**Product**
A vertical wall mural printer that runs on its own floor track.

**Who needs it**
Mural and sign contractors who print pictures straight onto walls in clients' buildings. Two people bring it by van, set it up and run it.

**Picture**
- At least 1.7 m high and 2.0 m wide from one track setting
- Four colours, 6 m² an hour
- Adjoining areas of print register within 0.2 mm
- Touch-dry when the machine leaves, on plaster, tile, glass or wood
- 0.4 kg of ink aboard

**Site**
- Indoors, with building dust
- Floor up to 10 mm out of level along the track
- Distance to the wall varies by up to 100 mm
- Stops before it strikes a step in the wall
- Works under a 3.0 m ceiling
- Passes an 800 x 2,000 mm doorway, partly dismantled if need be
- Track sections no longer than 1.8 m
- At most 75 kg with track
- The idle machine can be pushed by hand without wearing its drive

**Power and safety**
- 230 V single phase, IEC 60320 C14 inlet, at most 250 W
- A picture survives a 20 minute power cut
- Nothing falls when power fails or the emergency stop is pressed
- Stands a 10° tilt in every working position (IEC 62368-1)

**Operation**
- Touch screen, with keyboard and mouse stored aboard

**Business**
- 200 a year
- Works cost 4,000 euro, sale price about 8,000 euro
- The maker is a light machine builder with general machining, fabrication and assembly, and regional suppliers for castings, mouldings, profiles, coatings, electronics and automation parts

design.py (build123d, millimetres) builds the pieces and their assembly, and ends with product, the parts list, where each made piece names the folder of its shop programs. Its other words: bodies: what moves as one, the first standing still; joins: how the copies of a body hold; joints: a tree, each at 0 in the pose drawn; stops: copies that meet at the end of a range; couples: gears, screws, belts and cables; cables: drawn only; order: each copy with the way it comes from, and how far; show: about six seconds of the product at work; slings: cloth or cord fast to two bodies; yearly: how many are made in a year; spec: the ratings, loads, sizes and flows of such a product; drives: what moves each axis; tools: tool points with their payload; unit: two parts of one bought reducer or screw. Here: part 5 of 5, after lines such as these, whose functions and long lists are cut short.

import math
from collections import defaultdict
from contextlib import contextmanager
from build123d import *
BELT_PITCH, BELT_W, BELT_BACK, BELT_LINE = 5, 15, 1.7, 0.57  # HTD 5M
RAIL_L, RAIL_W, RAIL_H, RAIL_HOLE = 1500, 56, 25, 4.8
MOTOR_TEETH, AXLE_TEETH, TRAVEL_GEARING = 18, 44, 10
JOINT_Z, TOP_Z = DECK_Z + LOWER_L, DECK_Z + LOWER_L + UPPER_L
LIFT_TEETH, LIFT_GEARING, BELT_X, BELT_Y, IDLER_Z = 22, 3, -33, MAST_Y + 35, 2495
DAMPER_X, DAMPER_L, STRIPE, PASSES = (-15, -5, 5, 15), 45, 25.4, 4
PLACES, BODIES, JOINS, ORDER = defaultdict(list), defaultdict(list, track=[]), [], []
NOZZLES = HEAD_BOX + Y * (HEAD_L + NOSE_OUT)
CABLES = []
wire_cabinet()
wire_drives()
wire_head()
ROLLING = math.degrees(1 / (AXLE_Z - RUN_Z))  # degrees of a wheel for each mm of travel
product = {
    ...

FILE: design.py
    "couples": [
        {"follows": "drive axle", "drive": "travel", "ratio": ROLLING, "between": ["Tyre-2", "Left rail-1"], "friction": True},
        {"follows": "idle axle", "drive": "travel", "ratio": ROLLING, "between": ["Tyre-1", "Left rail-1"], "friction": True},
        {"follows": "travel pulley", "drive": "drive axle", "ratio": AXLE_TEETH / MOTOR_TEETH, "between": ["Travel pulley-1", "Axle pulley-1"], "belt": "Travel belt-1"},
        {"follows": "travel rotor", "drive": "travel pulley", "ratio": TRAVEL_GEARING, "between": ["Travel motor rotor-1", "Travel gear output-1"], "unit": True},
        {"follows": "lift pulley", "drive": "lift", "ratio": 360 / (LIFT_TEETH * BELT_PITCH), "between": ["Lift pulley-1", "Belt clamp-1"], "belt": "Lift belt-1"},
        {"follows": "lift rotor", "drive": "lift pulley", "ratio": LIFT_GEARING, "between": ["Lift motor rotor-1", "Lift gear output-1"], "unit": True},
        {"follows": "idler", "drive": "lift pulley", "ratio": 1, "between": ["Idler pulley-1", "Lift pulley-1"], "belt": "Lift belt-1"},
        {"follows": "lead screw", "drive": "head slide", "ratio": -180, "between": ["Lead screw-1", "Lead nut-1"], "unit": True},
    ],
    # Rated is each stepper's torque at full speed: 0.37 N m x 24.4 at 90% on a radius of 62, 0.9 N m x 3 on 17.5, 0.16 N m on a lead of 2 at 30%.
    # The travel's driver is set to 0.55 N m at most, and its ramps to 0.35 m/s2: 17 N, a third of the driven wheels' grip.
    "drives": [
        {"joint": "travel", "by": ["Travel motor-1", "Travel motor rotor-1"], "rated": 130, "peak": 190, "speed": 200},
        {"joint": "lift", "by": ["Lift motor-1", "Lift motor rotor-1"], "rated": 140, "peak": 320, "speed": 500, "brake": True},
        {"joint": "head slide", "by": ["Slide motor-1", "Lead screw-1"], "rated": 150, "peak": 300, "speed": 25},
    ],
    "tools": [{"on": "Nozzle plate-1", "at": NOZZLES, "payload_kg": 0.4}],  # the ink, which rides in the carriage's tanks
    # Mains 100-240 V, 2.5 A: fused inlet with switch > power supply; its earth > a stud of its own; a second stud > door, deck and mast.
    # 24 V, 14 A: power supply, or battery through its 15 A breaker in a power cut > terminal block > main board (2 A), both converters, and contactor pole 1.
    # 42 V, 8 A: motor converter > contactor pole 3 > the three drivers, the print head, and the shunt that takes the falling carriage's 30 W.
    # 12 V, 5 A: PC converter > panel PC.
    # Travel motor (4 A) and encoder: travel driver (4.2 A), through the left gland.  Both travel switches: main board's "ends", through the deck's grommet.
    # Lift motor (5 A) and encoder: lift driver (5.6 A); its brake (0.3 A): main board's socket "brake"; both through the gland "lift motor".
    # The lift driver hands the encoder on to the main board's "encoder": 109 counts a mm, which time each row of drops.
    # Slide motor (1.7 A) and encoder: slide driver (2.5 A), through the gland "slide motor" and the chain.
    # Step, direction and alarm: main board's "travel", "lift" and "slide".  Lift home and limit: "switches".  Fan: "fan".  Lit buttons: "buttons".
    # Stop button: "stop", in line with the coils of contactor and brake, so that it cuts drivers, head and lamp and drops the brake; the PC runs on.
    # Head board: 24 V, 3 A and 42 V, 0.5 A by "head power"; "head data" has four RS-422 pairs: data each way, the drops' trigger, and a halt
    # for the lift when a wall sensor sees a step.  Both run through the chain.  The board serves print head (flat cable: 30 V pulses of 2 A, 1.8 W),
    # lamp (2.5 A), pointer, both wall sensors and the slide's home switch.  The last four are the ink tubes.
    "cables": CABLES,
    "order": ORDER,
    # Each stripe is laid in four interlaced passes; a step takes 1.5 s on sine ramps, so that it leaves the mast at rest.
    "show": [
        {"move": {"lift": 1100, "head slide": 45}, "seconds": 2.2},
        {"move": {"travel": STRIPE / PASSES}, "seconds": 1.5},
        {"move": {"lift": 500, "head slide": 60}, "seconds": 1.2},
        {"move": {"travel": 330, "lift": 0, "head slide": 0}, "seconds": 2.4},
    ],
    # On its 360 mm wheelbase the printer stands a tilt of about 17 degrees with the carriage parked, and of 12.0 with it at the top.
    "spec": {"grams": 68000, "size": [2 * RAIL_L, None, TOP_Z], "volts": 230, "watts": 250},
}
